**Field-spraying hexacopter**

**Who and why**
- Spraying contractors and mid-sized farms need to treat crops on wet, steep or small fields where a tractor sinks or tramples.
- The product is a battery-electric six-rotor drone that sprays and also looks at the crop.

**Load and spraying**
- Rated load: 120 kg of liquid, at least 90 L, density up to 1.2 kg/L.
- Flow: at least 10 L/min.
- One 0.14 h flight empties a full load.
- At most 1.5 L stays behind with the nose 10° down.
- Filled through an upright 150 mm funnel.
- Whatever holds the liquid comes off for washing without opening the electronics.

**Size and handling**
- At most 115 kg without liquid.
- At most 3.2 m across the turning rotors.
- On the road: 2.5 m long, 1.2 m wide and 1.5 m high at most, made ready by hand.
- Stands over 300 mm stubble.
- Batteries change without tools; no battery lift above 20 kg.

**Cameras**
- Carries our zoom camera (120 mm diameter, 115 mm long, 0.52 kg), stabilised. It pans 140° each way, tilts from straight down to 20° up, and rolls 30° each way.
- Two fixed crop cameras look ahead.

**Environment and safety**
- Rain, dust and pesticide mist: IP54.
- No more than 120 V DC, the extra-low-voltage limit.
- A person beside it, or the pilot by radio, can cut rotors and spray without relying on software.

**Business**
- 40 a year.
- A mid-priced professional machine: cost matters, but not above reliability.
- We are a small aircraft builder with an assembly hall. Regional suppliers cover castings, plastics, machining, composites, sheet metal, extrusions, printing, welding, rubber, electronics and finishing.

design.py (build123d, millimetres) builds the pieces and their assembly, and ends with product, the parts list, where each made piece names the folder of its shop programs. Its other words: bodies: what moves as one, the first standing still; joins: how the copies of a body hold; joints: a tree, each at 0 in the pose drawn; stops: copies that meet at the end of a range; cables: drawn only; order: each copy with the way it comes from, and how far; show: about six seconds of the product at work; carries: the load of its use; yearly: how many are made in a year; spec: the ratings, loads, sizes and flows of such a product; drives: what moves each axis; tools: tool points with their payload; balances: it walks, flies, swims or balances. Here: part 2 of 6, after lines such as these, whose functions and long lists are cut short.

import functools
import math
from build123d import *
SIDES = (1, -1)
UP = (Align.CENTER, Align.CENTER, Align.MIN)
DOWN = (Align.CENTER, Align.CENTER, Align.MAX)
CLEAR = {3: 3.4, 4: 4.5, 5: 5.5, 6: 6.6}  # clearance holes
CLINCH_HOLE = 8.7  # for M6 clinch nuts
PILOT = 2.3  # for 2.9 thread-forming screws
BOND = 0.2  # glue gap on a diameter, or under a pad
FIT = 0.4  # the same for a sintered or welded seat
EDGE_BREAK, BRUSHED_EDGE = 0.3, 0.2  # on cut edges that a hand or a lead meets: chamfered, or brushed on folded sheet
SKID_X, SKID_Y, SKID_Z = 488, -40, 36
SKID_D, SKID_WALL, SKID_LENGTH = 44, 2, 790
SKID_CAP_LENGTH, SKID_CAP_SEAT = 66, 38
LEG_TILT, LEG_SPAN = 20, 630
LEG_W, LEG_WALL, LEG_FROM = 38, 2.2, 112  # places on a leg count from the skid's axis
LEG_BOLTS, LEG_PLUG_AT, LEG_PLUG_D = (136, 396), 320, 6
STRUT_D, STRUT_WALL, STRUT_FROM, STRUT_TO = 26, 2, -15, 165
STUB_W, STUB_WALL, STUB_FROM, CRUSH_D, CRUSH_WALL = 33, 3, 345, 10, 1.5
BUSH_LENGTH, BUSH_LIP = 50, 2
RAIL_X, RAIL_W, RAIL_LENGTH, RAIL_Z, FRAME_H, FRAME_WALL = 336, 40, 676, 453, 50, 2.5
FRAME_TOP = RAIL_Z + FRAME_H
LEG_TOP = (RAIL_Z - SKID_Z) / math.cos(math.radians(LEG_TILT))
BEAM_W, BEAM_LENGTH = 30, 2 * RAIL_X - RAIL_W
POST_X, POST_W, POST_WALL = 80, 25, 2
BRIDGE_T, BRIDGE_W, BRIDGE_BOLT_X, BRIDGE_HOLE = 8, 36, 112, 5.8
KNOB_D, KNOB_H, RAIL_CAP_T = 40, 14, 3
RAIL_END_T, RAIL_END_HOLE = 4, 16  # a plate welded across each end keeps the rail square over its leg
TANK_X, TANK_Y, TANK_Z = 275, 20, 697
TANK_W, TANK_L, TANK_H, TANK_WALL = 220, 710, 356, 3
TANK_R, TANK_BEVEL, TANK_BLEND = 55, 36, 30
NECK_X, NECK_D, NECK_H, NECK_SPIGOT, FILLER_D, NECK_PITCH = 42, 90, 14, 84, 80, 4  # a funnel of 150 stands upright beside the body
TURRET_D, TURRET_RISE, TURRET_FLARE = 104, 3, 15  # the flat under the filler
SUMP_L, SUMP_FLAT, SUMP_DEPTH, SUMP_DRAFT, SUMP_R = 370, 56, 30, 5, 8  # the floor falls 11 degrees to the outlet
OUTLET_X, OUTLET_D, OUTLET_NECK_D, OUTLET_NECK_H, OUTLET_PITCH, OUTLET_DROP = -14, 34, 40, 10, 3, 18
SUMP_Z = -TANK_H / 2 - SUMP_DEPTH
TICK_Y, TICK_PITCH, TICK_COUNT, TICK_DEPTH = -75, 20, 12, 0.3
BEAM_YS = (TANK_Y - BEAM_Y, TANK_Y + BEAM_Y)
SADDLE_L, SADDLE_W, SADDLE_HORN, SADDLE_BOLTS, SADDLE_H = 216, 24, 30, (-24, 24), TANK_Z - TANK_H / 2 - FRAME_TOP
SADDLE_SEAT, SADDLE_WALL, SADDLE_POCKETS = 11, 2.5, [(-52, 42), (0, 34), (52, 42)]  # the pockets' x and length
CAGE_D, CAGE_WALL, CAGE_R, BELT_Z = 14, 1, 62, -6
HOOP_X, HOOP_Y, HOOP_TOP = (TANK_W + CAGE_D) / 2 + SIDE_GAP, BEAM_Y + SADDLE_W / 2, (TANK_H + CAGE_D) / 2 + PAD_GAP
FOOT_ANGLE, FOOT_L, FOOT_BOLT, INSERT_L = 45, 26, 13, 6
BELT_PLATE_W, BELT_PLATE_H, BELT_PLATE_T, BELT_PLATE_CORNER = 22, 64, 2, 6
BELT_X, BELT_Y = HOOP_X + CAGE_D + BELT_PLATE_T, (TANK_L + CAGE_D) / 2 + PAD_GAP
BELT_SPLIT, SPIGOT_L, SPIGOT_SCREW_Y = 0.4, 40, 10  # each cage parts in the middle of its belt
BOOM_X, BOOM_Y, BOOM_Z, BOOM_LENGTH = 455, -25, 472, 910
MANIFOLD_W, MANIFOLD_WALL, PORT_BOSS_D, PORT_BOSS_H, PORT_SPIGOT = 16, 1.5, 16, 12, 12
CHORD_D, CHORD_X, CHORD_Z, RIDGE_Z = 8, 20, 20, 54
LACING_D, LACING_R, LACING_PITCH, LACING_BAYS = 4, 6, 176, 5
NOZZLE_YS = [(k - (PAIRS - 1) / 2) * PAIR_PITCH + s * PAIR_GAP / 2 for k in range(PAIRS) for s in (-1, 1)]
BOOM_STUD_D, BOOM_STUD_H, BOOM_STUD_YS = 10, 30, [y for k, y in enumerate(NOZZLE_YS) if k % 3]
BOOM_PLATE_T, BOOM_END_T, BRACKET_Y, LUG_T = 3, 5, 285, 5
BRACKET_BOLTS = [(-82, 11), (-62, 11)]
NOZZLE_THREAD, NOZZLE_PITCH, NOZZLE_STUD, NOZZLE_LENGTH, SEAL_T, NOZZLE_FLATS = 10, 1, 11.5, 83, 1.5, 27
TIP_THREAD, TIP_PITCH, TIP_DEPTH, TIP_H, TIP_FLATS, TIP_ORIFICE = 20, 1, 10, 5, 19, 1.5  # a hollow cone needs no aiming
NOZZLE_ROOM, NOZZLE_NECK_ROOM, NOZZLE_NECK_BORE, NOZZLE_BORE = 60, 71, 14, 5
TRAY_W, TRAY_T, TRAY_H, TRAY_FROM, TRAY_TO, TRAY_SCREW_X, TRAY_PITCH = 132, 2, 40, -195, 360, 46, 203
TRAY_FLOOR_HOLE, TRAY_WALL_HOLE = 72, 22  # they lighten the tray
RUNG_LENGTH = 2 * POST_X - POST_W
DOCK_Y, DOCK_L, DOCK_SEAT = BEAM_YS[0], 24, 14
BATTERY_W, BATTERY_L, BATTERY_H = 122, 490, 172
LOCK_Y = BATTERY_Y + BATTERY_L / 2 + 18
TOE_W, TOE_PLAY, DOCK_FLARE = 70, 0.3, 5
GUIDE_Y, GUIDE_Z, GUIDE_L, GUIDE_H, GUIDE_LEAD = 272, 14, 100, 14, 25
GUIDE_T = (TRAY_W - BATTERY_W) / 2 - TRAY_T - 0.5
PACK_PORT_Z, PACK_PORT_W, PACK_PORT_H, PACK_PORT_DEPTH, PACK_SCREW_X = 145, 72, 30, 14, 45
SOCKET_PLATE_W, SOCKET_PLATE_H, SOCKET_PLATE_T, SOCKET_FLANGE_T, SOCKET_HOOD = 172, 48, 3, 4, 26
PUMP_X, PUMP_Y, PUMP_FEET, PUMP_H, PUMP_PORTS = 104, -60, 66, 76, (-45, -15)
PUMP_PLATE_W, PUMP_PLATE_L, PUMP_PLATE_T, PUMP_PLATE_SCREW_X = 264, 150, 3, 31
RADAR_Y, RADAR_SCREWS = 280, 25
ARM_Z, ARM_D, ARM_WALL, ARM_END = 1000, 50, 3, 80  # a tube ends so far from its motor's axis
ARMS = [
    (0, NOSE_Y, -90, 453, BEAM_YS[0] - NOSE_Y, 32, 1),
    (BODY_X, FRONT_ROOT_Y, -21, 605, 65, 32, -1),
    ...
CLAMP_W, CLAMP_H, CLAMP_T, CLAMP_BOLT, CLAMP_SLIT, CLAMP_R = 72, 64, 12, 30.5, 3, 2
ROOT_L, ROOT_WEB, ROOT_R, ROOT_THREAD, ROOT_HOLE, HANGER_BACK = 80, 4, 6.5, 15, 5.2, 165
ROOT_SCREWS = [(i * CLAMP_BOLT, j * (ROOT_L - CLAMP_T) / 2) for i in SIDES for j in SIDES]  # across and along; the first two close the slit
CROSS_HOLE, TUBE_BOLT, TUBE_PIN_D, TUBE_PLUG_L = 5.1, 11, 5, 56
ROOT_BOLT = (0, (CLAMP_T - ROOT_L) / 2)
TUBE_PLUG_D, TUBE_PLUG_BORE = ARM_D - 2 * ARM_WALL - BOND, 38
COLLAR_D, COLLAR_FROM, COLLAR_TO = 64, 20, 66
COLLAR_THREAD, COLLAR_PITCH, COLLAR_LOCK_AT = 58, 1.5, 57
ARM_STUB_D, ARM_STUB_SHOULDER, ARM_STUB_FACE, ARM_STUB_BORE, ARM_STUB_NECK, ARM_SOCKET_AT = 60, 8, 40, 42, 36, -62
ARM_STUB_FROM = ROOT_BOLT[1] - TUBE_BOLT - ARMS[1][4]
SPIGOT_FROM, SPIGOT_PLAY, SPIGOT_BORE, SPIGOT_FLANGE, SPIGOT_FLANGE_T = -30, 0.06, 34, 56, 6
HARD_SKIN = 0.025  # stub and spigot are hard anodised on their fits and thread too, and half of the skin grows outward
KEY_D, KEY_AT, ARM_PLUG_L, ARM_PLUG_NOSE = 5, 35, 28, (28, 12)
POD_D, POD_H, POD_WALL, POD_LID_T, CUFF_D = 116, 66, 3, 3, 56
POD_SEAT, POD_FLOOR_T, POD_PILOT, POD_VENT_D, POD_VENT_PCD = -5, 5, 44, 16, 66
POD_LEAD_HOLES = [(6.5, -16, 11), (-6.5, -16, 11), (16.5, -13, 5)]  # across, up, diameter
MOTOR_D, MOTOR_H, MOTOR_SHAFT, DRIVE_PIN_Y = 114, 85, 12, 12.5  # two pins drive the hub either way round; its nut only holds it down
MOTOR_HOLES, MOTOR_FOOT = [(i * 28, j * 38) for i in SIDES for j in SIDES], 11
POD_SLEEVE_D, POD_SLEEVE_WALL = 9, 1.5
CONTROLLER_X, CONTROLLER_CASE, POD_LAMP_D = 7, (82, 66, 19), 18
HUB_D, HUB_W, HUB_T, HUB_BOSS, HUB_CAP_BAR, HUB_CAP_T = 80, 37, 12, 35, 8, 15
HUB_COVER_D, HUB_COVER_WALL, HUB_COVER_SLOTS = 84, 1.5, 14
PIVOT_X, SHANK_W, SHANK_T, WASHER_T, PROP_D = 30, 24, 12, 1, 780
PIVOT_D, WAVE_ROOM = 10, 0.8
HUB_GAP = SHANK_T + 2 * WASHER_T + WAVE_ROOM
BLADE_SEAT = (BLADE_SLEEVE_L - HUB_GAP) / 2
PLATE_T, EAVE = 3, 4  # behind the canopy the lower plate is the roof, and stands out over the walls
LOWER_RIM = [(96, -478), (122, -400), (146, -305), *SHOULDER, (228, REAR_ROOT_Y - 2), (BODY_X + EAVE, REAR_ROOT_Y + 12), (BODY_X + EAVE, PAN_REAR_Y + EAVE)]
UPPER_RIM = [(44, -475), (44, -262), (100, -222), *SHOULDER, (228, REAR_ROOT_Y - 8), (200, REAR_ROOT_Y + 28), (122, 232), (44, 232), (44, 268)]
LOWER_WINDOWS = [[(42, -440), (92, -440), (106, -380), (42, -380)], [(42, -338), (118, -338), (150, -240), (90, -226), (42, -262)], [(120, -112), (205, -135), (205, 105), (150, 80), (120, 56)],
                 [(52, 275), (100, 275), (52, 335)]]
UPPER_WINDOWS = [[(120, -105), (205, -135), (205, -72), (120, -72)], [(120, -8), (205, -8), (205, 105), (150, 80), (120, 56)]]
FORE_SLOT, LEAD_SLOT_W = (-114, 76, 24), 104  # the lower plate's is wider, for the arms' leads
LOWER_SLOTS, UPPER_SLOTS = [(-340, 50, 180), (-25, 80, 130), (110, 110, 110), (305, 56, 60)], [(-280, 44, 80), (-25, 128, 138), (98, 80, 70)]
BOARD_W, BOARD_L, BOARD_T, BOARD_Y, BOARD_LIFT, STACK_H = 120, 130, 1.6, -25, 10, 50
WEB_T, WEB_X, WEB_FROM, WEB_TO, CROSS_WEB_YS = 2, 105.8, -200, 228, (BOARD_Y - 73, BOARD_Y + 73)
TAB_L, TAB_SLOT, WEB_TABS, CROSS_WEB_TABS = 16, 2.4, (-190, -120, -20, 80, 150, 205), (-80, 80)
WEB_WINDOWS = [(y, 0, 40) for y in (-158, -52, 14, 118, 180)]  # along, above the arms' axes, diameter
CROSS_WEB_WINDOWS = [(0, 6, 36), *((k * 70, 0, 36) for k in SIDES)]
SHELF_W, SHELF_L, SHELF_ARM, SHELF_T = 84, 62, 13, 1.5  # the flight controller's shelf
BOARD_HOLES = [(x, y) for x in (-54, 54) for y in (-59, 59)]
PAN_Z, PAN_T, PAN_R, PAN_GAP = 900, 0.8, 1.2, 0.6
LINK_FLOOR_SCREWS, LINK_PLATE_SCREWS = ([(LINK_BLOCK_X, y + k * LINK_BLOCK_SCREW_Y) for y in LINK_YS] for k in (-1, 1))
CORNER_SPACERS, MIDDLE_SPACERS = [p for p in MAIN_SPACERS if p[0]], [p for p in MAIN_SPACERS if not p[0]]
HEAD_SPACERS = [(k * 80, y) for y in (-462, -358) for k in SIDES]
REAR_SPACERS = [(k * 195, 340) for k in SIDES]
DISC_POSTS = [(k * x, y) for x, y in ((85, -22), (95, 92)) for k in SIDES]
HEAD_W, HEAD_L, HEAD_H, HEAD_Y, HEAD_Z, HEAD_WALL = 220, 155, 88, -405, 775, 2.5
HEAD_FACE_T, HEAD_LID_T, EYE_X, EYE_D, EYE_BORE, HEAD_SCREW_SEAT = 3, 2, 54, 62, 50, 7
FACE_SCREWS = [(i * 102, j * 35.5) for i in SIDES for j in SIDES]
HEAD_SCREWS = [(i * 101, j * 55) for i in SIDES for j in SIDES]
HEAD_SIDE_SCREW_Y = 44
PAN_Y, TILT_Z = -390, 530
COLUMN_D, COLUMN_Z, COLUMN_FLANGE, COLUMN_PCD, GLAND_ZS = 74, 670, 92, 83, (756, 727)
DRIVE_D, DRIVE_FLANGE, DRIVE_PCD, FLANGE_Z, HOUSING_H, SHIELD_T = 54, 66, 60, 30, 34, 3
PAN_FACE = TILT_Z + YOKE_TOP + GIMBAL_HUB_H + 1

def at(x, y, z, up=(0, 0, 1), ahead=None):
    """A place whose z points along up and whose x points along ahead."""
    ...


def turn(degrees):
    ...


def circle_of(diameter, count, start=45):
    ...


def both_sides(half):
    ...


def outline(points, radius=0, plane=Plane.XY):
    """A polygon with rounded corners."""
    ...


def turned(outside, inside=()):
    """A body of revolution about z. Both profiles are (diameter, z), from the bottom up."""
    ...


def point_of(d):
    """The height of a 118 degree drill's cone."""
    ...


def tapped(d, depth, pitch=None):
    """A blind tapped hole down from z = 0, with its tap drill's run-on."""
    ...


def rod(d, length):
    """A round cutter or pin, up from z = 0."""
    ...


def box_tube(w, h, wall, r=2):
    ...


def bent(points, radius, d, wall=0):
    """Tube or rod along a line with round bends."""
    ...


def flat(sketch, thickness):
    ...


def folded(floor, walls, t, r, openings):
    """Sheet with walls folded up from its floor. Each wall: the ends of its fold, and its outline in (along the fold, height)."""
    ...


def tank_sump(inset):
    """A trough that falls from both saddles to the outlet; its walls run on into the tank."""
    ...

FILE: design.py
def level_marks():
    """Moulded into the outer side: the scale with its line."""
    ticks = [((k - (TICK_COUNT - 1) / 2) * TICK_PITCH, 14 if k % 2 else 26) for k in range(TICK_COUNT)]
    with BuildPart() as marks:
        with BuildSketch(Plane.YZ):
            for z, length in ticks:
                with Locations((TICK_Y, z)):
                    Rectangle(length, 2, align=(Align.MIN, Align.CENTER))
            with Locations((TICK_Y, 0)):
                Rectangle(2, (TICK_COUNT - 1) * TICK_PITCH + 2)
        extrude(amount=TANK_W)
        with BuildSketch(Plane.XZ):
            RectangleRounded(TANK_W - 2 * TICK_DEPTH, TANK_H - 2 * TICK_DEPTH, TANK_R - TICK_DEPTH)
        extrude(amount=TANK_L, both=True, mode=Mode.SUBTRACT)
    return marks.part


@functools.cache
def tank_body(inset=0):
    top, flare = TANK_H / 2 + TURRET_RISE - inset, math.tan(math.radians(TURRET_FLARE))
    with BuildPart() as body:
        with BuildSketch(Plane.XZ):
            RectangleRounded(TANK_W - 2 * inset, TANK_H - 2 * inset, TANK_R - inset)
        extrude(amount=TANK_L / 2 - inset, both=True)
        ends = body.edges().group_by(Axis.Y)
        chamfer(ends[0] + ends[-1], TANK_BEVEL - inset * (2 - math.sqrt(2)))
        rims = [e for e in body.edges() if e.bounding_box().size.Y < 0.01]
        fillet(rims, TANK_BLEND - inset)
        add(tank_sump(inset))
        with BuildPart():
            with Locations((NECK_X, 0, top)):
                rim = TURRET_D / 2 - inset * math.tan(math.radians(45 - TURRET_FLARE / 2))
                turret = Cone(rim + 40 * flare, rim, 40, align=DOWN)
            fillet(turret.edges().group_by(Axis.Z)[-1], SUMP_R - inset)
        if not inset:
            add(level_marks(), mode=Mode.SUBTRACT)
    return body.part


def make_tank():
    with BuildPart() as tank:
        add(tank_body())
        add(tank_body(TANK_WALL), mode=Mode.SUBTRACT)
        with Locations((NECK_X, 0, TANK_H / 2 + TURRET_RISE)):
            Cylinder(NECK_SPIGOT / 2, 10, mode=Mode.SUBTRACT)
        with Locations((OUTLET_X, 0, SUMP_Z)):
            Cylinder(OUTLET_D / 2, 10, mode=Mode.SUBTRACT)
    return tank.part


FOOT_BEND = CAGE_R * math.tan(math.radians(FOOT_ANGLE / 2))
FOOT_KNEE = TANK_R - TANK_H / 2 - FOOT_BEND
FOOT_SIN, FOOT_COS = math.sin(math.radians(FOOT_ANGLE)), math.cos(math.radians(FOOT_ANGLE))
FOOT_X, FOOT_Z = HOOP_X - (FOOT_BEND + FOOT_L) * FOOT_SIN, FOOT_KNEE - (FOOT_BEND + FOOT_L) * FOOT_COS
FEET = [at(k * FOOT_X, 0, FOOT_Z, (k * FOOT_SIN, 0, FOOT_COS), (0, 1, 0)) for k in SIDES]  # z up the tube from its end, x toward the tank's end
ACROSS_FOOT = at(0, 0, FOOT_BOLT, (1, 0, 0))
CAGE_PLUG_D = CAGE_D - 2 * CAGE_WALL - FIT


def hoop_line():
    return [(x, 0, z) for x, z in both_sides([(FOOT_X, FOOT_Z), (HOOP_X, FOOT_KNEE), (HOOP_X, HOOP_TOP)])]


def belt_line():
    return [(x, y, 0) for x, y in both_sides([(BELT_X, BELT_SPLIT / 2), (BELT_X, BELT_Y)])]


def make_hoop():
    """With its half of the belt it slides off the tank's end, once the bolts in its feet are out."""
    with BuildPart() as hoop:
        add(bent(hoop_line(), CAGE_R, CAGE_D, CAGE_WALL))
        add([foot * ACROSS_FOOT * Pos(0, 0, -CAGE_D) * rod(CLEAR[4], 2 * CAGE_D) for foot in FEET], mode=Mode.SUBTRACT)
    return hoop.part


def make_belt():
    with BuildPart() as belt:
        add(bent(belt_line(), CAGE_R, CAGE_D, CAGE_WALL))
        with Locations((-BELT_X, SPIGOT_SCREW_Y)):
            Cylinder(CLEAR[3] / 2, CAGE_D, align=DOWN, mode=Mode.SUBTRACT)
    return belt.part


def belt_plate_face():
    with BuildSketch() as plate:
        Rectangle(BELT_PLATE_W, BELT_PLATE_H)
        chamfer(plate.vertices(), BELT_PLATE_CORNER)
    return plate.face()


def make_belt_plate():
    return flat(belt_plate_face(), BELT_PLATE_T)


def make_belt_spigot():
    """Bonded into one half of the belt, and screwed into the other."""
    with BuildPart() as spigot:
        add(at(0, 0, 0, (0, 1, 0)) * turned([(CAGE_PLUG_D - 3, -SPIGOT_L / 2), (CAGE_PLUG_D, 3 - SPIGOT_L / 2), (CAGE_PLUG_D, SPIGOT_L / 2)]))
        with Locations((0, -SPIGOT_SCREW_Y)):
            Cylinder(PILOT / 2, CAGE_D, mode=Mode.SUBTRACT)
    return spigot.part


def make_foot_plug():
    """Closes a hoop's end, and keeps the bolt from crushing the tube."""
    with BuildPart() as plug:
        add(turned([(CAGE_D - 2, -2), (CAGE_D, -1), (CAGE_D, 0), (CAGE_PLUG_D, 0), (CAGE_PLUG_D, FOOT_L - 4), (CAGE_PLUG_D - 2, FOOT_L - 3)]))
        add(ACROSS_FOOT * Pos(0, 0, -CAGE_D) * rod(CLEAR[4], 2 * CAGE_D), mode=Mode.SUBTRACT)
    return plug.part


def make_saddle():
    """Carries the tank's floor and lower corners; the hoop's feet lie in half-round seats in its +y face."""
    feet = [Pos(0, SADDLE_W / 2, SADDLE_H + TANK_H / 2) * foot for foot in FEET]
    with BuildPart() as saddle:
        with BuildSketch(Plane.XZ):
            add(outline(both_sides([(SADDLE_L / 2 - 20, 0), (SADDLE_L / 2, 20), (SADDLE_L / 2, SADDLE_HORN)])))
            with Locations((0, SADDLE_H + TANK_H / 2)):
                RectangleRounded(TANK_W, TANK_H, TANK_R, mode=Mode.SUBTRACT)
        extrude(amount=SADDLE_W / 2, both=True)
        add([foot * Pos(FIT / 2, 0, -3) * rod(CAGE_D + FIT, 2 * FOOT_L) for foot in feet], mode=Mode.SUBTRACT)
        add([foot * ACROSS_FOOT * Pos(0, 0, -CAGE_D / 2 - INSERT_L - 2) * rod(5, CAGE_D) for foot in feet], mode=Mode.SUBTRACT)
        for x, length in SADDLE_POCKETS:
            with Locations((x, 0)):
                Box(length, SADDLE_W - 2 * SADDLE_WALL, SADDLE_H - SADDLE_WALL, align=UP, mode=Mode.SUBTRACT)
        with Locations(*[(x, 0, SADDLE_H) for x in SADDLE_BOLTS]):
            CounterBoreHole(CLEAR[4] / 2, 4.3, SADDLE_H - SADDLE_SEAT)
    return saddle.part


# ---------------------------------------------------------------- chassis and landing gear

def make_rail():
    return flat(box_tube(RAIL_W, FRAME_H, FRAME_WALL), RAIL_LENGTH)


def beam_holes():
    """In (place, diameter, top or bottom wall); a socket spanner reaches the nuts of saddles and tray from below."""
    bolts = [k * x for k in SIDES for x in (TRAY_SCREW_X, *(TANK_X + s for s in SADDLE_BOLTS))]
    return [*((x, CLEAR[4], 1) for x in bolts), *((x, 12, -1) for x in bolts)]


def make_beam():
    with BuildPart() as beam:
        extrude(Plane.YZ * box_tube(BEAM_W, FRAME_H, FRAME_WALL), BEAM_LENGTH / 2, both=True)
        for x, d, wall in beam_holes():
            with Locations(at(x, 0, wall * FRAME_H / 2, (0, 0, wall))):
                CounterSinkHole(d / 2, d / 2 + EDGE_BREAK, 2 * FRAME_WALL, counter_sink_angle=90)
    return beam.part


FRAME_POST = PAN_Z - BRIDGE_T - FRAME_TOP


def make_post():
    return flat(box_tube(POST_W, POST_W, POST_WALL), FRAME_POST)


def rung_holes():
    return [(k * TRAY_SCREW_X, d, wall) for k in SIDES for d, wall in ((CLEAR[4], 1), (12, -1))]


def make_rung():
    """Between two posts, under the upper tray."""
    with BuildPart() as rung:
        extrude(Plane.YZ * box_tube(POST_W, POST_W, POST_WALL), RUNG_LENGTH / 2, both=True)
        for x, d, wall in rung_holes():
            with Locations((x, 0, wall * POST_W / 2)):
                Cylinder(d / 2, 10, mode=Mode.SUBTRACT)
    return rung.part


def socket_plate_face():
    with BuildSketch() as plate:
        RectangleRounded(SOCKET_PLATE_W, SOCKET_PLATE_H, 4)
        RectangleRounded(PACK_PORT_W + FIT, PACK_PORT_H + FIT, 4, mode=Mode.SUBTRACT)
        with GridLocations(2 * PACK_SCREW_X, 0, 2, 1):
            Circle(CLEAR[4] / 2, mode=Mode.SUBTRACT)
    return plate.face()


def make_socket_plate():
    return flat(socket_plate_face(), SOCKET_PLATE_T)


def rail_end_face():
    with BuildSketch() as plate:
        RectangleRounded(RAIL_W - 2, FRAME_H - 2, 2)
        Circle(RAIL_END_HOLE / 2, mode=Mode.SUBTRACT)
    return plate.face()


def make_rail_end():
    return flat(rail_end_face(), RAIL_END_T)


def bridge_face():
    with BuildSketch() as bridge:
        RectangleRounded(2 * BRIDGE_BOLT_X + 24, BRIDGE_W, 10)
        Circle(BRIDGE_HOLE / 2, mode=Mode.SUBTRACT)
        for x, d in ((BRIDGE_BOLT_X, BRIDGE_HOLE), (POST_X, 12)):
            with GridLocations(2 * x, 0, 2, 1):
                Circle(d / 2, mode=Mode.SUBTRACT)
        with GridLocations(POST_X - 6, 0, 2, 1):
            SlotOverall(48, 14, mode=Mode.SUBTRACT)
    return bridge.face()


def make_bridge():
    return flat(bridge_face(), BRIDGE_T)


LEG_GAP = 7  # room for the stub's weld


def leg_tube(w, wall, start, end, bolts, hole=CLEAR[6]):
    """Square tube along the leg, mitred level at its top."""
    with BuildPart() as tube:
        extrude(Plane.XY.offset(start) * box_tube(w, w, wall), end + w - start)
        split(bisect_by=Plane((0, 0, end), z_dir=(math.tan(math.radians(LEG_TILT)), 0, 1)), keep=Keep.BOTTOM)
        add([at(-w, 0, s, (1, 0, 0)) * rod(hole, 2 * w) for s in bolts], mode=Mode.SUBTRACT)
    return tube.part


def make_leg():
    with BuildPart() as leg:
        add(leg_tube(LEG_W, LEG_WALL, LEG_FROM, LEG_TOP - LEG_GAP, LEG_BOLTS))
        add(at(-LEG_W, 0, LEG_PLUG_AT, (1, 0, 0)) * rod(LEG_PLUG_D + BOND, 2 * LEG_W), mode=Mode.SUBTRACT)
    return leg.part


def make_leg_stub():
    return leg_tube(STUB_W, STUB_WALL, STUB_FROM, LEG_TOP, LEG_BOLTS[1:], CRUSH_D + BOND)


def make_crush_tube():
    """Welded through the stub and ground flush, so that the leg's bolt clamps on solid metal."""
    return round_tube(CRUSH_D, CRUSH_WALL, -STUB_W / 2, STUB_W / 2)


def make_leg_bush():
    with BuildPart() as bush:
        with BuildSketch(Plane.XY.offset(LEG_FROM)):
            RectangleRounded(LEG_W - 2 * LEG_WALL - FIT, LEG_W - 2 * LEG_WALL - FIT, 4)
        extrude(amount=BUSH_LENGTH)
        chamfer(bush.edges().group_by(Axis.Z)[-1], 1)
        with BuildSketch(Plane.XY.offset(LEG_FROM)):
            RectangleRounded(LEG_W, LEG_W, 2)
        extrude(amount=-BUSH_LIP)
        add([rod(STRUT_D + FIT, LEG_TOP), at(-LEG_W, 0, LEG_BOLTS[0], (1, 0, 0)) * rod(CLEAR[6], 2 * LEG_W)], mode=Mode.SUBTRACT)
    return bush.part


def round_tube(d, wall, start, end):
    return turned([(d, start), (d, end)], [(d - 2 * wall, start), (d - 2 * wall, end)])


def make_strut():
    with BuildPart() as strut:
        add(round_tube(STRUT_D, STRUT_WALL, STRUT_FROM, STRUT_TO))
        add(at(-STRUT_D, 0, LEG_BOLTS[0], (1, 0, 0)) * rod(CLEAR[6], 2 * STRUT_D), mode=Mode.SUBTRACT)
    return strut.part


def make_skid():
    with BuildPart() as skid:
        add(at(0, 0, 0, (0, 1, 0)) * round_tube(SKID_D, SKID_WALL, -SKID_LENGTH / 2, SKID_LENGTH / 2))
        add([Pos(0, k * LEG_SPAN / 2) * rod(STRUT_D + 0.2, SKID_D) for k in SIDES], mode=Mode.SUBTRACT)
    return skid.part


SKID_CAP_WAIST = -22


def make_skid_cap():
    """z runs out along the skid from the tube's end."""
    with BuildPart() as cap:
        for z, flats in ((-SKID_CAP_SEAT, 54), (SKID_CAP_WAIST, 2 * SKID_Z), (10, 2 * SKID_Z - 0.8), (SKID_CAP_LENGTH - SKID_CAP_SEAT, 42)):
            with BuildSketch(Plane.XY.offset(z)) as ring:
                RegularPolygon(flats / 2, 6, major_radius=False)
                fillet(ring.vertices(), flats / 5)
        loft(ruled=True)
        add(skid_cap_core(), mode=Mode.SUBTRACT)
    return cap.part


def skid_cap_core():
    return turned([(SKID_D + 2.5, -SKID_CAP_SEAT), (SKID_D + 0.9, 1 - SKID_CAP_SEAT), (SKID_D + BOND, 0), (SKID_D - 8, 0), (26, 14)])


def make_rail_cap():
    spigot = RAIL_END_HOLE - FIT
    with BuildPart() as cap:
        add(turned([(spigot - 2, -RAIL_END_T - 2), (spigot, -RAIL_END_T - 1), (spigot, 0)]))
        with BuildSketch():
            RectangleRounded(RAIL_W, FRAME_H, 2)
        extrude(amount=RAIL_CAP_T)
        add(turned([(KNOB_D - 2, RAIL_CAP_T), (KNOB_D - 2, KNOB_H), (KNOB_D - 8, KNOB_H + RAIL_CAP_T)]))
        add(turned([(spigot - 5, -RAIL_END_T - 2), (spigot - 5, 2), (KNOB_D - 8, 2), (KNOB_D - 8, KNOB_H)]), mode=Mode.SUBTRACT)
    return cap.part


def tray_floor():
    with BuildSketch() as floor:
        with Locations((0, (TRAY_FROM + TRAY_TO) / 2)):
            Rectangle(TRAY_W - 4 * TRAY_T, TRAY_TO - TRAY_FROM)
        for places, d in ((TRAY_SCREWS + PUMP_PLATE_SCREWS + [(k * RADAR_SCREWS, RADAR_Y) for k in SIDES], CLEAR[4]),
                          ([(0, LOCK_Y)], CLINCH_HOLE), ([(0, y) for y in (PUMP_Y, 60, 150)], TRAY_FLOOR_HOLE)):
            with Locations(*places):
                Circle(d / 2, mode=Mode.SUBTRACT)
    return floor.face()


PUMP_SCREWS = [(k * PUMP_X, PUMP_Y + j * PUMP_FEET) for k in SIDES for j in SIDES]
TRAY_SCREWS = [(k * TRAY_SCREW_X, y) for y in BEAM_YS for k in SIDES]
PUMP_PLATE_SCREWS = [(k * PUMP_PLATE_SCREW_X, PUMP_Y + j * PUMP_FEET) for k in SIDES for j in SIDES]


def pump_plate_face():
    with BuildSketch() as plate:
        with Locations((0, PUMP_Y)):
            RectangleRounded(PUMP_PLATE_W, PUMP_PLATE_L, 6)
            RectangleRounded(PUMP_PLATE_W - 50, PUMP_PLATE_L - 50, 12, mode=Mode.SUBTRACT)
        with Locations(*PUMP_SCREWS, *PUMP_PLATE_SCREWS):
            Circle(CLEAR[4] / 2, mode=Mode.SUBTRACT)
    return plate.face()


def make_pump_plate():
    """Screwed under the lower tray; it carries a pump on each side of it."""
    return flat(pump_plate_face(), PUMP_PLATE_T)


def tray_walls():
    x, length, foot = TRAY_W / 2 - 2 * TRAY_T, TRAY_TO - TRAY_FROM, 2 * TRAY_T
    with BuildSketch() as wall:
        add(outline([(0, foot), (length, foot), (length, 14), (length - 30, TRAY_H), (30, TRAY_H), (0, 14)]))
        with Locations((length / 2, TRAY_H / 2 + 2)):
            with GridLocations(36, 0, 8, 1):
                Circle(TRAY_WALL_HOLE / 2, mode=Mode.SUBTRACT)
    return [((x, TRAY_FROM), (x, TRAY_TO), wall.face()), ((-x, TRAY_TO), (-x, TRAY_FROM), wall.face())]


def make_tray():
    return folded(tray_floor(), tray_walls(), TRAY_T, TRAY_T, [TRAY_FLOOR_HOLE, TRAY_WALL_HOLE])


def make_battery_dock():
    """The pack's toe slides under its hood, through a mouth that is flared at the top and at both sides."""
    slot = TOE_W / 2 + TOE_PLAY
    with BuildPart() as dock:
        Box(BATTERY_W, DOCK_L, 26, align=UP)
        chamfer(dock.edges().group_by(Axis.Z)[-1], 2)
        with BuildPart(mode=Mode.SUBTRACT):
            extrude(outline([(-4, 0), (12, 0), (12, 15), (9, 12.2), (-4, 12.2)], plane=Plane.YZ), BATTERY_W, both=True)
            extrude(outline(both_sides([(slot, -4), (slot, 2), (slot + DOCK_FLARE, 12)])), 15, mode=Mode.INTERSECT)
        with Locations(*[(k * TRAY_SCREW_X, 0, 26) for k in SIDES]):
            CounterBoreHole(CLEAR[4] / 2, 4.2, 26 - DOCK_SEAT)
    return dock.part


def make_battery_guide():
    """Bonded inside the tray's wall, which is z = 0; it brings the pack's lug over the lock nut."""
    with BuildPart() as guide:
        extrude(outline(both_sides([(GUIDE_L / 2, 0), (GUIDE_L / 2, 1), (GUIDE_L / 2 - GUIDE_LEAD, GUIDE_T)]), plane=Plane.XZ), GUIDE_H / 2, both=True)
    return guide.part


# ---------------------------------------------------------------- booms

def make_manifold():
    """After welding, its bore is anodised with a cathode rod through the drain holes, and lined with epoxy."""
    with BuildPart() as manifold:
        extrude(Plane.XZ * box_tube(MANIFOLD_W, MANIFOLD_W, MANIFOLD_WALL, 1), BOOM_LENGTH / 2, both=True)
        add([port * Pos(0, 0, -MANIFOLD_W / 2) * rod(PORT_SPIGOT + BOND, MANIFOLD_W) for port in manifold_ports()], mode=Mode.SUBTRACT)
    return manifold.part


def manifold_ports():
    """On its outside, z outward: ten underneath for the nozzles, and the inlet."""
    return [*(at(0, y, -MANIFOLD_W / 2, (0, 0, -1)) for y in NOZZLE_YS), at(-MANIFOLD_W / 2, 0, 0, (-1, 0, 0))]


PORT_BOSS = [(PORT_SPIGOT - 0.6, -MANIFOLD_WALL), (PORT_SPIGOT, 0.3 - MANIFOLD_WALL), (PORT_SPIGOT, 0), (PORT_BOSS_D, 0), (PORT_BOSS_D, PORT_BOSS_H - 0.5), (PORT_BOSS_D - 1, PORT_BOSS_H)]


def make_port_boss():
    """Tapped M10 x 1, and welded tight all round."""
    return turned(PORT_BOSS, [(NOZZLE_THREAD, -MANIFOLD_WALL), (NOZZLE_THREAD, PORT_BOSS_H)])


def make_chord():
    return round_tube(CHORD_D, 1, -BOOM_LENGTH / 2, BOOM_LENGTH / 2)


def make_boom_stud():
    return round_tube(BOOM_STUD_D, 1, 0, BOOM_STUD_H)


TRUSS_SLANT = math.hypot(CHORD_X, RIDGE_Z - CHORD_Z)


def lacing_line():
    """A zigzag between two chords whose bends just touch them; y rises from the lower chord's axis."""
    touch, over = (CHORD_D + LACING_D) / 2 + 0.05, 0
    for _ in range(8):
        over = LACING_R * (math.hypot(1, (TRUSS_SLANT - 2 * touch + 2 * over) / (LACING_PITCH / 2)) - 1)
    points = [((k - LACING_BAYS) * LACING_PITCH / 2, TRUSS_SLANT - touch + over if k % 2 else touch - over, 0) for k in range(2 * LACING_BAYS + 1)]
    return [(x, y if 0 < k < 2 * LACING_BAYS else touch, z) for k, (x, y, z) in enumerate(points)]


def make_lacing():
    return bent(lacing_line(), LACING_R, LACING_D)


def boom_end_face():
    with BuildSketch() as plate:
        add(outline(both_sides([(CHORD_X + 7, -14), (CHORD_X + 7, CHORD_Z + 6), (5, RIDGE_Z + 7)]), 3))
        add(outline([(-15, CHORD_Z + 7), (15, CHORD_Z + 7), (0, RIDGE_Z - 3)], 2), mode=Mode.SUBTRACT)
    return plate.face()


def make_boom_end():
    with BuildPart() as plate:
        add(flat(boom_end_face(), BOOM_END_T))
        Cylinder(5 / 2, 4 * BOOM_END_T, mode=Mode.SUBTRACT)  # M5, for bleeding and flushing
    return plate.part


def boom_bracket_face():
    with BuildSketch() as plate:
        add(outline([(-91, 0), (-28, 0), (-16, -7), (16, -7), (CHORD_X + 10, 10), (CHORD_X + 10, CHORD_Z), (-91, CHORD_Z)], 3))
        Rectangle(MANIFOLD_W + FIT, MANIFOLD_W + FIT, mode=Mode.SUBTRACT)
        with Locations(*[(k * CHORD_X, CHORD_Z) for k in SIDES]):
            Circle((CHORD_D + FIT) / 2, mode=Mode.SUBTRACT)
        with Locations(*BRACKET_BOLTS):
            Circle(CLEAR[5] / 2, mode=Mode.SUBTRACT)
    return plate.face()


def make_boom_bracket():
    return flat(boom_bracket_face(), BOOM_PLATE_T)


def boom_lug_face():
    root = RAIL_X + RAIL_W / 2 - BOOM_X
    return outline([(root, -7), (-52, 1), (-52, 21), (root, 29)], 1)


def make_boom_lug():
    with BuildPart() as lug:
        add(flat(boom_lug_face(), LUG_T))
        with Locations(*BRACKET_BOLTS):
            Cylinder(5 / 2, 4 * LUG_T, mode=Mode.SUBTRACT)
    return lug.part


NOZZLE_RELIEF, NOZZLE_COLLAR, NOZZLE_SHOULDER = (8.6, 1.5), 32, -35
NOZZLE = [(22, -NOZZLE_LENGTH), (24, 1 - NOZZLE_LENGTH), (24, NOZZLE_SHOULDER), (NOZZLE_COLLAR, -27), (NOZZLE_COLLAR, -24), (NOZZLE_COLLAR - 2, -23), (20, -23), (20, -14),
          (18, -13), (14, -12), (14, 0), (NOZZLE_RELIEF[0], 0), NOZZLE_RELIEF, (NOZZLE_THREAD, NOZZLE_RELIEF[1]), (NOZZLE_THREAD, NOZZLE_STUD - 0.6), (NOZZLE_THREAD - 1.2, NOZZLE_STUD)]


def make_nozzle():
    core, top, neck = TIP_THREAD - TIP_PITCH, NOZZLE_ROOM - NOZZLE_LENGTH, NOZZLE_NECK_ROOM - NOZZLE_LENGTH
    drilled = [(d, tip - point_of(d)) for tip, sizes in ((top, (core, NOZZLE_NECK_BORE)), (neck, (NOZZLE_NECK_BORE, NOZZLE_BORE))) for d in sizes]
    with BuildPart() as nozzle:
        add(turned(NOZZLE, [(TIP_THREAD, -NOZZLE_LENGTH), (TIP_THREAD, TIP_DEPTH - NOZZLE_LENGTH), (core, TIP_DEPTH - NOZZLE_LENGTH), *drilled, (NOZZLE_BORE, NOZZLE_STUD)]))
        Box(2 * NOZZLE_COLLAR, NOZZLE_FLATS, 3 * NOZZLE_LENGTH, mode=Mode.INTERSECT)  # spanner flats
    return nozzle.part


# ---------------------------------------------------------------- centre frame, arms and rotors

def arm_place(arm):
    return Pos(arm[0], arm[1], ARM_Z) * turn(arm[2])


def root_place(arm):
    """z runs out along the arm, y up."""
    return arm_place(arm) * at(-arm[4], 0, 0, (1, 0, 0))


HANGER = arm_place(ARMS[0]) * at(-HANGER_BACK, 0, 0, (1, 0, 0))


def in_plan(places, spots):
    return [tuple((place * Pos(x, 0, z)).position)[:2] for place in places for x, z in spots]


def root_screws(spots=ROOT_SCREWS):
    return in_plan([root_place(arm) for arm in ARMS], spots)


def clamp_bolts():
    return in_plan([HANGER], [(k * CLAMP_BOLT, 0) for k in SIDES])


def centre_plate(rim, windows, slots, holes):
    with BuildSketch() as plate:
        add(outline(both_sides(rim), 6))
        add([outline([(k * x, y) for x, y in window], 6) for window in windows for k in SIDES], mode=Mode.SUBTRACT)
        for y, w, l in slots:
            with Locations((0, y)):
                RectangleRounded(w, l, 8, mode=Mode.SUBTRACT)
        for places, d in [(root_screws([*ROOT_SCREWS, ROOT_BOLT]), ROOT_HOLE), (clamp_bolts(), CLEAR[4]), (DISC_POSTS + CORNER_SPACERS, CLEAR[5]), *holes]:
            with Locations(*places):
                Circle(d / 2, mode=Mode.SUBTRACT)
        with Locations(*[(k * WEB_X, y) for y in WEB_TABS for k in SIDES]):
            Rectangle(TAB_SLOT, TAB_L + BOND, mode=Mode.SUBTRACT)
        with Locations(*[(x, y) for y in CROSS_WEB_YS for x in CROSS_WEB_TABS]):
            Rectangle(TAB_L + BOND, TAB_SLOT, mode=Mode.SUBTRACT)
    return plate.face()


def lower_plate_face():
    holes = [(MIDDLE_SPACERS, CLEAR[5]), (HEAD_SPACERS + REAR_SPACERS, CLEAR[4]), ([(x, y + BOARD_Y) for x, y in BOARD_HOLES] + LINK_PLATE_SCREWS, CLEAR[3])]
    return centre_plate(LOWER_RIM, LOWER_WINDOWS, [(FORE_SLOT[0], LEAD_SLOT_W, FORE_SLOT[2]), *LOWER_SLOTS], holes)


def upper_plate_face():
    return centre_plate(UPPER_RIM, UPPER_WINDOWS, [FORE_SLOT, *UPPER_SLOTS], [])

def make_lower_plate():
    return flat(lower_plate_face(), PLATE_T)


def make_upper_plate():
    return flat(upper_plate_face(), PLATE_T)


def web(start, end, tabs, windows):
    with BuildSketch() as sheet:
        with Locations(((start + end) / 2, 0)):
            Rectangle(end - start, CLAMP_H)
        with Locations(*[(s, 0) for s in tabs]):
            Rectangle(TAB_L, CLAMP_H + 2 * PLATE_T - BOND)
        for s, z, d in windows:
            with Locations((s, z)):
                Circle(d / 2, mode=Mode.SUBTRACT)
    return sheet.face()


def side_web_face():
    return web(WEB_FROM, WEB_TO, WEB_TABS, WEB_WINDOWS)


def cross_web_face():
    end = WEB_X - (WEB_T + BOND) / 2
    return web(-end, end, CROSS_WEB_TABS, CROSS_WEB_WINDOWS)


def make_side_web():
    return flat(side_web_face(), WEB_T)


def make_cross_web():
    return flat(cross_web_face(), WEB_T)


def shelf_face():
    with BuildSketch() as shelf:
        RectangleRounded(SHELF_W, SHELF_L, 6)
        for x, y in BOARD_HOLES[:2]:
            SlotCenterToCenter(2 * math.hypot(x, y), SHELF_ARM, rotation=math.degrees(math.atan2(y, x)))
        with Locations(*BOARD_HOLES):
            Circle(CLEAR[3] / 2, mode=Mode.SUBTRACT)
    return shelf.face()


def make_shelf():
    """Stands over the power board; both lift out through the upper plate."""
    return flat(shelf_face(), SHELF_T)


CLAMP_BORE = ARM_D + 0.05


def across_tube(z):
    """The upright hole of a cross bolt or pin, in a piece whose z runs along the arm."""
    return at(0, -ARM_D, z, (0, 1, 0)) * rod(CROSS_HOLE, 2 * ARM_D)


def make_arm_root():
    """Two slit rings and the webs between them, which hand the arm's bending to the plates; z runs out along the arm, y up."""
    with BuildPart() as root:
        with BuildSketch(Plane.XZ):
            RectangleRounded(CLAMP_W, ROOT_L, CLAMP_R)
            RectangleRounded(CLAMP_W - 2 * ROOT_WEB, ROOT_L - 2 * CLAMP_T, ROOT_R, mode=Mode.SUBTRACT)
        extrude(amount=CLAMP_H / 2, both=True)
        add(turned([(CLAMP_BORE, -ROOT_L / 2), (CLAMP_BORE, ROOT_L / 2 - 0.5), (CLAMP_BORE + 1, ROOT_L / 2)]), mode=Mode.SUBTRACT)
        Box(CLAMP_W, CLAMP_SLIT, ROOT_L, align=(Align.MIN, Align.CENTER, Align.CENTER), mode=Mode.SUBTRACT)
        add([at(x, k * CLAMP_H / 2, z, (0, k, 0)) * tapped(5, ROOT_THREAD) for x, z in ROOT_SCREWS[2:] for k in SIDES], mode=Mode.SUBTRACT)
        add([at(x, 0, z, (0, k, 0)) * rod(d, CLAMP_H / 2) for x, z in ROOT_SCREWS[:2] for k, d in zip(SIDES, (CLEAR[5], 5))], mode=Mode.SUBTRACT)
        add(across_tube(ROOT_BOLT[1]), mode=Mode.SUBTRACT)
    return root.part


def make_arm_clamp():
    """Hangs the plates' nose, with the sensor head, on the front arm; the screw on the slit side draws it shut."""
    with BuildPart() as clamp:
        with BuildSketch() as face:
            RectangleRounded(CLAMP_W, CLAMP_H, CLAMP_R)
            Circle(CLAMP_BORE / 2, mode=Mode.SUBTRACT)
            Rectangle(CLAMP_W, CLAMP_SLIT, align=(Align.MIN, Align.CENTER), mode=Mode.SUBTRACT)
        extrude(amount=CLAMP_T / 2, both=True)
        add([at(k * CLAMP_BOLT, -CLAMP_H / 2, 0, (0, 1, 0)) * rod(CLEAR[4], CLAMP_H) for k in SIDES], mode=Mode.SUBTRACT)
    return clamp.part


STUB_RELIEF = (COLLAR_THREAD - 2.4, COLLAR_FROM - 2, COLLAR_FROM + 1)  # diameter, from, to
ARM_STUB = [(ARM_D - 1.5, ARM_STUB_FROM), (ARM_D, ARM_STUB_FROM + 1), (ARM_D, ARM_STUB_SHOULDER), (ARM_STUB_D - 2, ARM_STUB_SHOULDER), (ARM_STUB_D, ARM_STUB_SHOULDER + 1), (ARM_STUB_D, STUB_RELIEF[1]),
            STUB_RELIEF[:2], STUB_RELIEF[::2], (COLLAR_THREAD, STUB_RELIEF[2]), (COLLAR_THREAD, ARM_STUB_FACE - 1), (COLLAR_THREAD - 2, ARM_STUB_FACE)]
ARM_STUB_IN = [(ARM_STUB_NECK + 2, ARM_STUB_FROM), (ARM_STUB_NECK, ARM_STUB_FROM + 1), (ARM_STUB_NECK, ARM_SOCKET_AT), (ARM_STUB_BORE, ARM_SOCKET_AT), (ARM_STUB_BORE, ARM_STUB_FACE - 1), (ARM_STUB_BORE + 2, ARM_STUB_FACE)]
KEY_HOLE, KEY_NOTCH, KEY_NOTCH_FROM = KEY_D - 0.02, KEY_D + 0.09, KEY_AT - KEY_D / 2 - 0.5
FLANGE_TO, SPIGOT_NOSE = ARM_STUB_FACE + SPIGOT_FLANGE_T, ARM_STUB_BORE - SPIGOT_PLAY - 2 * HARD_SKIN
ARM_SPIGOT = [(ARM_STUB_BORE - 2, SPIGOT_FROM), (SPIGOT_NOSE, SPIGOT_FROM + 2), (SPIGOT_NOSE, ARM_STUB_FACE), (SPIGOT_FLANGE, ARM_STUB_FACE), (SPIGOT_FLANGE, FLANGE_TO),
              (ARM_D, FLANGE_TO), (ARM_D, COLLAR_TO), (TUBE_PLUG_D, COLLAR_TO), (TUBE_PLUG_D, COLLAR_TO + TUBE_PLUG_L - 1), (TUBE_PLUG_D - 2, COLLAR_TO + TUBE_PLUG_L)]
ARM_SPIGOT_IN = [(SPIGOT_BORE + 1, SPIGOT_FROM), (SPIGOT_BORE, SPIGOT_FROM + 0.5), (SPIGOT_BORE, COLLAR_TO), (TUBE_PLUG_BORE, COLLAR_TO + 10), (TUBE_PLUG_BORE, COLLAR_TO + TUBE_PLUG_L)]
ARM_COLLAR = [(COLLAR_D - 1.5, COLLAR_FROM), (COLLAR_D, COLLAR_FROM + 1), (COLLAR_D, COLLAR_TO - 2), (COLLAR_D - 3, COLLAR_TO)]
COLLAR_RECESS = (COLLAR_THREAD + 0.4, ARM_STUB_FACE + 2, FLANGE_TO)  # diameter, from, to
ARM_COLLAR_IN = [(COLLAR_THREAD + 1, COLLAR_FROM), (COLLAR_THREAD, COLLAR_FROM + 0.5), (COLLAR_THREAD, COLLAR_RECESS[1]), COLLAR_RECESS[:2], COLLAR_RECESS[::2], (ARM_D + 0.2, FLANGE_TO), (ARM_D + 0.2, COLLAR_TO)]


def make_arm_stub():
    """Clamped in a side arm's root, with the power socket at the bottom of its bore; z runs out along the arm, y toward the key."""
    with BuildPart() as stub:
        add(turned(ARM_STUB, ARM_STUB_IN))
        add(across_tube(ARM_STUB_FROM + TUBE_BOLT), mode=Mode.SUBTRACT)
        with Locations((0, 0, KEY_NOTCH_FROM)):
            Box(KEY_NOTCH, ARM_STUB_D, ARM_STUB_D, align=(Align.CENTER, Align.MIN, Align.MIN), mode=Mode.SUBTRACT)
    return stub.part


def make_arm_spigot():
    """Bonded and pinned in the tube. Its nose takes the arm's bending in the stub's bore, and its key sets the motor upright."""
    with BuildPart() as spigot:
        add(turned(ARM_SPIGOT, ARM_SPIGOT_IN))
        add([across_tube(COLLAR_TO + TUBE_PLUG_L / 2), at(0, 0, KEY_AT, (0, 1, 0)) * rod(KEY_HOLE, ARM_D)], mode=Mode.SUBTRACT)
    return spigot.part


def make_arm_collar():
    """Captive on its arm, it draws the spigot's flange against the stub; a thumb screw underneath locks it."""
    with BuildPart() as collar:
        add(turned(ARM_COLLAR, ARM_COLLAR_IN))
        add(at(0, 0, COLLAR_LOCK_AT, (0, -1, 0)) * rod(5, COLLAR_D), mode=Mode.SUBTRACT)
    return collar.part


POD_BORE, POD_CEILING = POD_D - 2 * POD_WALL, POD_SEAT - POD_FLOOR_T
POD = [(POD_D - 1, -POD_H / 2), (POD_D, 0.5 - POD_H / 2), (POD_D, POD_H / 2 - 1), (POD_D - 2, POD_H / 2)]
POD_IN = [(POD_BORE, -POD_H / 2), (POD_BORE, POD_CEILING), (POD_PILOT, POD_CEILING), (POD_PILOT, POD_SEAT - 0.5), (POD_PILOT + 1, POD_SEAT), (POD_BORE, POD_SEAT), (POD_BORE, POD_H / 2)]
POD_VENTS = circle_of(POD_VENT_PCD, 6, 0)


def make_pod():
    """The arm comes in from -x; four screws pass from the lid through sleeves and the floor into the motor."""
    with BuildPart() as pod:
        add(turned(POD, POD_IN))
        for places, d in ((MOTOR_HOLES, CLEAR[5]), (POD_VENTS, POD_VENT_D)):
            with Locations(*[(x, y, POD_CEILING) for x, y in places]):
                Cylinder(d / 2, POD_FLOOR_T, align=UP, mode=Mode.SUBTRACT)
        add([at(10 - POD_BORE / 2, y, z, (-1, 0, 0)) * rod(d, 20) for y, z, d in POD_LEAD_HOLES], mode=Mode.SUBTRACT)
    return pod.part


CUFF_FROM, CUFF_BORE = POD_D / 2 - 8, CUFF_D - 8
CUFF = [(CUFF_D, CUFF_FROM), (CUFF_D, ARM_END - 1), (CUFF_D - 2, ARM_END), (TUBE_PLUG_D, ARM_END), (TUBE_PLUG_D, ARM_END + TUBE_PLUG_L - 1), (TUBE_PLUG_D - 2, ARM_END + TUBE_PLUG_L)]
CUFF_IN = [(CUFF_BORE, CUFF_FROM), (CUFF_BORE, ARM_END - 12), (TUBE_PLUG_BORE, ARM_END - 4), (TUBE_PLUG_BORE, ARM_END + TUBE_PLUG_L)]


def make_pod_cuff():
    """Coped and welded to the pod, whose axis is y; its other end is bonded and pinned in the tube."""
    with BuildPart() as cuff:
        add(turned(CUFF, CUFF_IN))
        add([at(0, -CUFF_D, 0, (0, 1, 0)) * rod(POD_D, 2 * CUFF_D), across_tube(ARM_END + TUBE_PLUG_L / 2)], mode=Mode.SUBTRACT)
    return cuff.part


def make_pod_sleeve():
    return round_tube(POD_SLEEVE_D, POD_SLEEVE_WALL, -POD_H / 2, POD_CEILING)


def pod_lid_face():
    with BuildSketch() as lid:
        Circle(POD_D / 2 - 1)
        Circle((POD_LAMP_D + FIT) / 2, mode=Mode.SUBTRACT)
        with Locations(*MOTOR_HOLES):
            Circle(CLEAR[5] / 2, mode=Mode.SUBTRACT)
        with GridLocations(0, 84, 1, 2):
            RectangleRounded(38, 16, 5, mode=Mode.SUBTRACT)
        with Locations((-42, 0)):
            RectangleRounded(14, 44, 5, mode=Mode.SUBTRACT)
    return lid.face()


def make_pod_lid():
    """Hands the controller's heat to the pod; the motor draws its air through the three windows."""
    return flat(pod_lid_face(), POD_LID_T)


HUB_BORE = MOTOR_SHAFT + 0.1
HUB = [(HUB_D - 2, 0), (HUB_D, 1), (HUB_D, HUB_T - 0.5), (HUB_D - 1, HUB_T), (HUB_BOSS, HUB_T), (HUB_BOSS, HUB_T + HUB_GAP)]
HUB_CAP_BOSS, HUB_CAP_HOLE = 24, 6.1
HUB_CAP = [(HUB_D - 1, 0), (HUB_D, 0.5), (HUB_D, HUB_CAP_BAR - 0.5), (HUB_D - 1, HUB_CAP_BAR), (HUB_CAP_BOSS, HUB_CAP_BAR), (HUB_CAP_BOSS, HUB_CAP_T)]


def make_hub():
    """The bell's two pins drive it. The nut clamps the cap on its boss, and the screws clamp it on the blades' sleeves."""
    with BuildPart() as hub:
        add(turned(HUB, [(HUB_BORE, 0), (HUB_BORE, HUB[-1][1])]))
        Box(2 * HUB_D, HUB_W, HUB_D, mode=Mode.INTERSECT)
        with Locations((0, 0, HUB_T)), GridLocations(2 * PIVOT_X, 0, 2, 1):
            Cylinder(6 / 2, HUB_T, align=DOWN, mode=Mode.SUBTRACT)
            Cylinder(PIVOT_D / 2, BLADE_SEAT, align=DOWN, mode=Mode.SUBTRACT)
        with GridLocations(0, 2 * DRIVE_PIN_Y, 1, 2):
            Cylinder(4.1 / 2, 2 * HUB_GAP, align=UP, mode=Mode.SUBTRACT)
    return hub.part


def make_hub_cap():
    with BuildPart() as cap:
        add(turned(HUB_CAP, [(HUB_BORE, 0), (HUB_BORE, HUB_CAP_T)]))
        Box(2 * HUB_D, HUB_W, HUB_D, mode=Mode.INTERSECT)
        with GridLocations(2 * PIVOT_X, 0, 2, 1):
            Cylinder(HUB_CAP_HOLE / 2, HUB_CAP_BAR, align=UP, mode=Mode.SUBTRACT)
            Cylinder(PIVOT_D / 2, BLADE_SEAT, align=UP, mode=Mode.SUBTRACT)
    return cap.part


def make_hub_cover():
    """A slotted dome, bonded on the hub cap."""
    wall, shoulder, bore = HUB_COVER_WALL, HUB_CAP_T - 3, HUB_CAP_BOSS + FIT
    with BuildPart() as cover:
        add(turned([(HUB_COVER_D, 0), (HUB_COVER_D, shoulder - 2), (HUB_COVER_D - 6, shoulder + 1), (bore + 12, HUB_CAP_T)],
                   [(HUB_COVER_D - 2 * wall, 0), (HUB_COVER_D - 2 * wall, shoulder - 2.5), (HUB_COVER_D - 7, shoulder - 0.5), (bore + 6, HUB_CAP_T - wall), (bore + 6, HUB_CAP_BAR), (bore, HUB_CAP_BAR), (bore, HUB_CAP_T)]))
        with Locations((0, 0, 2)):
            with PolarLocations(HUB_COVER_D / 2 - 3, HUB_COVER_SLOTS, 180 / HUB_COVER_SLOTS):
                Box(8, 9, HUB_CAP_T, align=UP, mode=Mode.SUBTRACT)
        with GridLocations(2 * PIVOT_X, 0, 2, 1):
            Cylinder(5.5, HUB_CAP_T, align=UP, mode=Mode.SUBTRACT)
    return cover.part


# ---------------------------------------------------------------- sensor head and gimbal

def make_head():
    """An open-topped box that stands on z = 0; its face plate closes -y."""
    front = HEAD_FACE_T - HEAD_L / 2
    with BuildPart() as head:
        with Locations((0, HEAD_FACE_T / 2)):
            Box(HEAD_W, HEAD_L - HEAD_FACE_T, HEAD_H, align=UP)
        fillet(head.edges().filter_by(Axis.Z).group_by(Axis.Y)[-1], 10)
        chamfer(head.edges().filter_by(Axis.Y).group_by(Axis.Z)[0], 1.5)
        with BuildSketch(Plane.XY.offset(4)):
            with Locations((0, HEAD_FACE_T / 2)):
                RectangleRounded(HEAD_W - 2 * HEAD_WALL, HEAD_L - HEAD_FACE_T - 2 * HEAD_WALL, 8)
        extrude(amount=HEAD_H, mode=Mode.SUBTRACT)
        with Locations(*[(x + math.copysign(1, x), y, 3) for x, y in HEAD_SCREWS]):
            Box(12, 11, HEAD_H - 3, align=UP)
        with Locations(*[(x, front + 1, HEAD_H / 2 + z) for x, z in FACE_SCREWS]):
            Box(12, 12, 11, align=(Align.CENTER, Align.MIN, Align.CENTER))
        with Locations(*circle_of(COLUMN_PCD, 4)):
            with Locations((0, PAN_Y - HEAD_Y, 3)):
                Cylinder(4.5, HEAD_SEAT - 3, align=UP)
        with Locations((0, PAN_Y - HEAD_Y)):
            Cylinder(COLUMN_D / 2 + FIT, 40, mode=Mode.SUBTRACT)
            with Locations(*[(x, y, 1.5) for x, y in circle_of(COLUMN_PCD, 4)]):
                Cylinder(PILOT / 2, 20, align=UP, mode=Mode.SUBTRACT)
        with Locations(*HEAD_SCREWS):
            Cylinder(CLEAR[4] / 2, HEAD_H, align=UP, mode=Mode.SUBTRACT)
            Cylinder(3.8, HEAD_SCREW_SEAT, align=UP, mode=Mode.SUBTRACT)
        add([at(x, front, HEAD_H / 2 + z, (0, 1, 0)) * rod(PILOT, 11) for x, z in FACE_SCREWS], mode=Mode.SUBTRACT)
        add([at(k * EYE_X, front, HEAD_H / 2, (0, 1, 0)) * rod(EYE_D, 5) for k in SIDES], mode=Mode.SUBTRACT)
        with Locations(*[(k * HEAD_W / 2, 0, HEAD_H / 2) for k in SIDES]):
            Box(2, 76, 16, mode=Mode.SUBTRACT)  # recess of the card slot's flap
        sides = [at(k * HEAD_W / 2, HEAD_SIDE_SCREW_Y, HEAD_H / 2, (-k, 0, 0)) for k in SIDES]
        add([side * rod(8, 11) for side in sides])
        add([side * rod(PILOT, 11) for side in sides], mode=Mode.SUBTRACT)
    return head.part


HEAD_SEAT = 11


def head_face_outline():
    with BuildSketch() as face:
        RectangleRounded(HEAD_W, HEAD_H, 4)
        with GridLocations(2 * EYE_X, 0, 2, 1):
            Circle((EYE_BORE + 6 + BOND) / 2, mode=Mode.SUBTRACT)
        with Locations(*FACE_SCREWS):
            Circle(CLEAR[3] / 2, mode=Mode.SUBTRACT)
    return face.face()


def make_head_face():
    return flat(head_face_outline(), HEAD_FACE_T)


def head_lid_face():
    with BuildSketch() as lid:
        RectangleRounded(HEAD_W - 2, HEAD_L - 2, 9)
        with Locations(*HEAD_SCREWS, *[(x, y - HEAD_Y) for x, y in HEAD_SPACERS]):
            Circle(CLEAR[4] / 2, mode=Mode.SUBTRACT)
        with Locations(HEAD_PLUG):
            Circle(8.1, mode=Mode.SUBTRACT)
    return lid.face()


HEAD_PLUG = (-30, -15)


def make_head_lid():
    return flat(head_lid_face(), HEAD_LID_T)


HOOD = [(EYE_BORE + 5, -10), (EYE_BORE + 6 - BOND, -9.5), (EYE_BORE + 6 - BOND, 0), (EYE_D, 0), (EYE_D, 7), (EYE_D - 2, 8)]
HOOD_IN = [(EYE_BORE - 6 + FIT, -10), (EYE_BORE - 6 + FIT, 2), (EYE_BORE + 5, 8)]


def make_lens_hood():
    return turned(HOOD, HOOD_IN)


COLUMN_TOP = HEAD_Z + HEAD_SEAT
COLUMN_LEDGE, COLUMN_BORE = PAN_FACE + FLANGE_Z, DRIVE_FLANGE + 0.6
COLUMN = [(COLUMN_D - 1, COLUMN_Z), (COLUMN_D, COLUMN_Z + 0.5), (COLUMN_D, COLUMN_TOP), (COLUMN_FLANGE, COLUMN_TOP), (COLUMN_FLANGE, COLUMN_TOP + 3)]
COLUMN_IN = [(COLUMN_BORE, COLUMN_Z), (COLUMN_BORE, COLUMN_LEDGE - 9), (DRIVE_D + 0.1, COLUMN_LEDGE - 9), (DRIVE_D + 0.1, COLUMN_LEDGE), (COLUMN_BORE, COLUMN_LEDGE), (COLUMN_BORE, COLUMN_TOP + 3)]
COLUMN_SEAM = 691
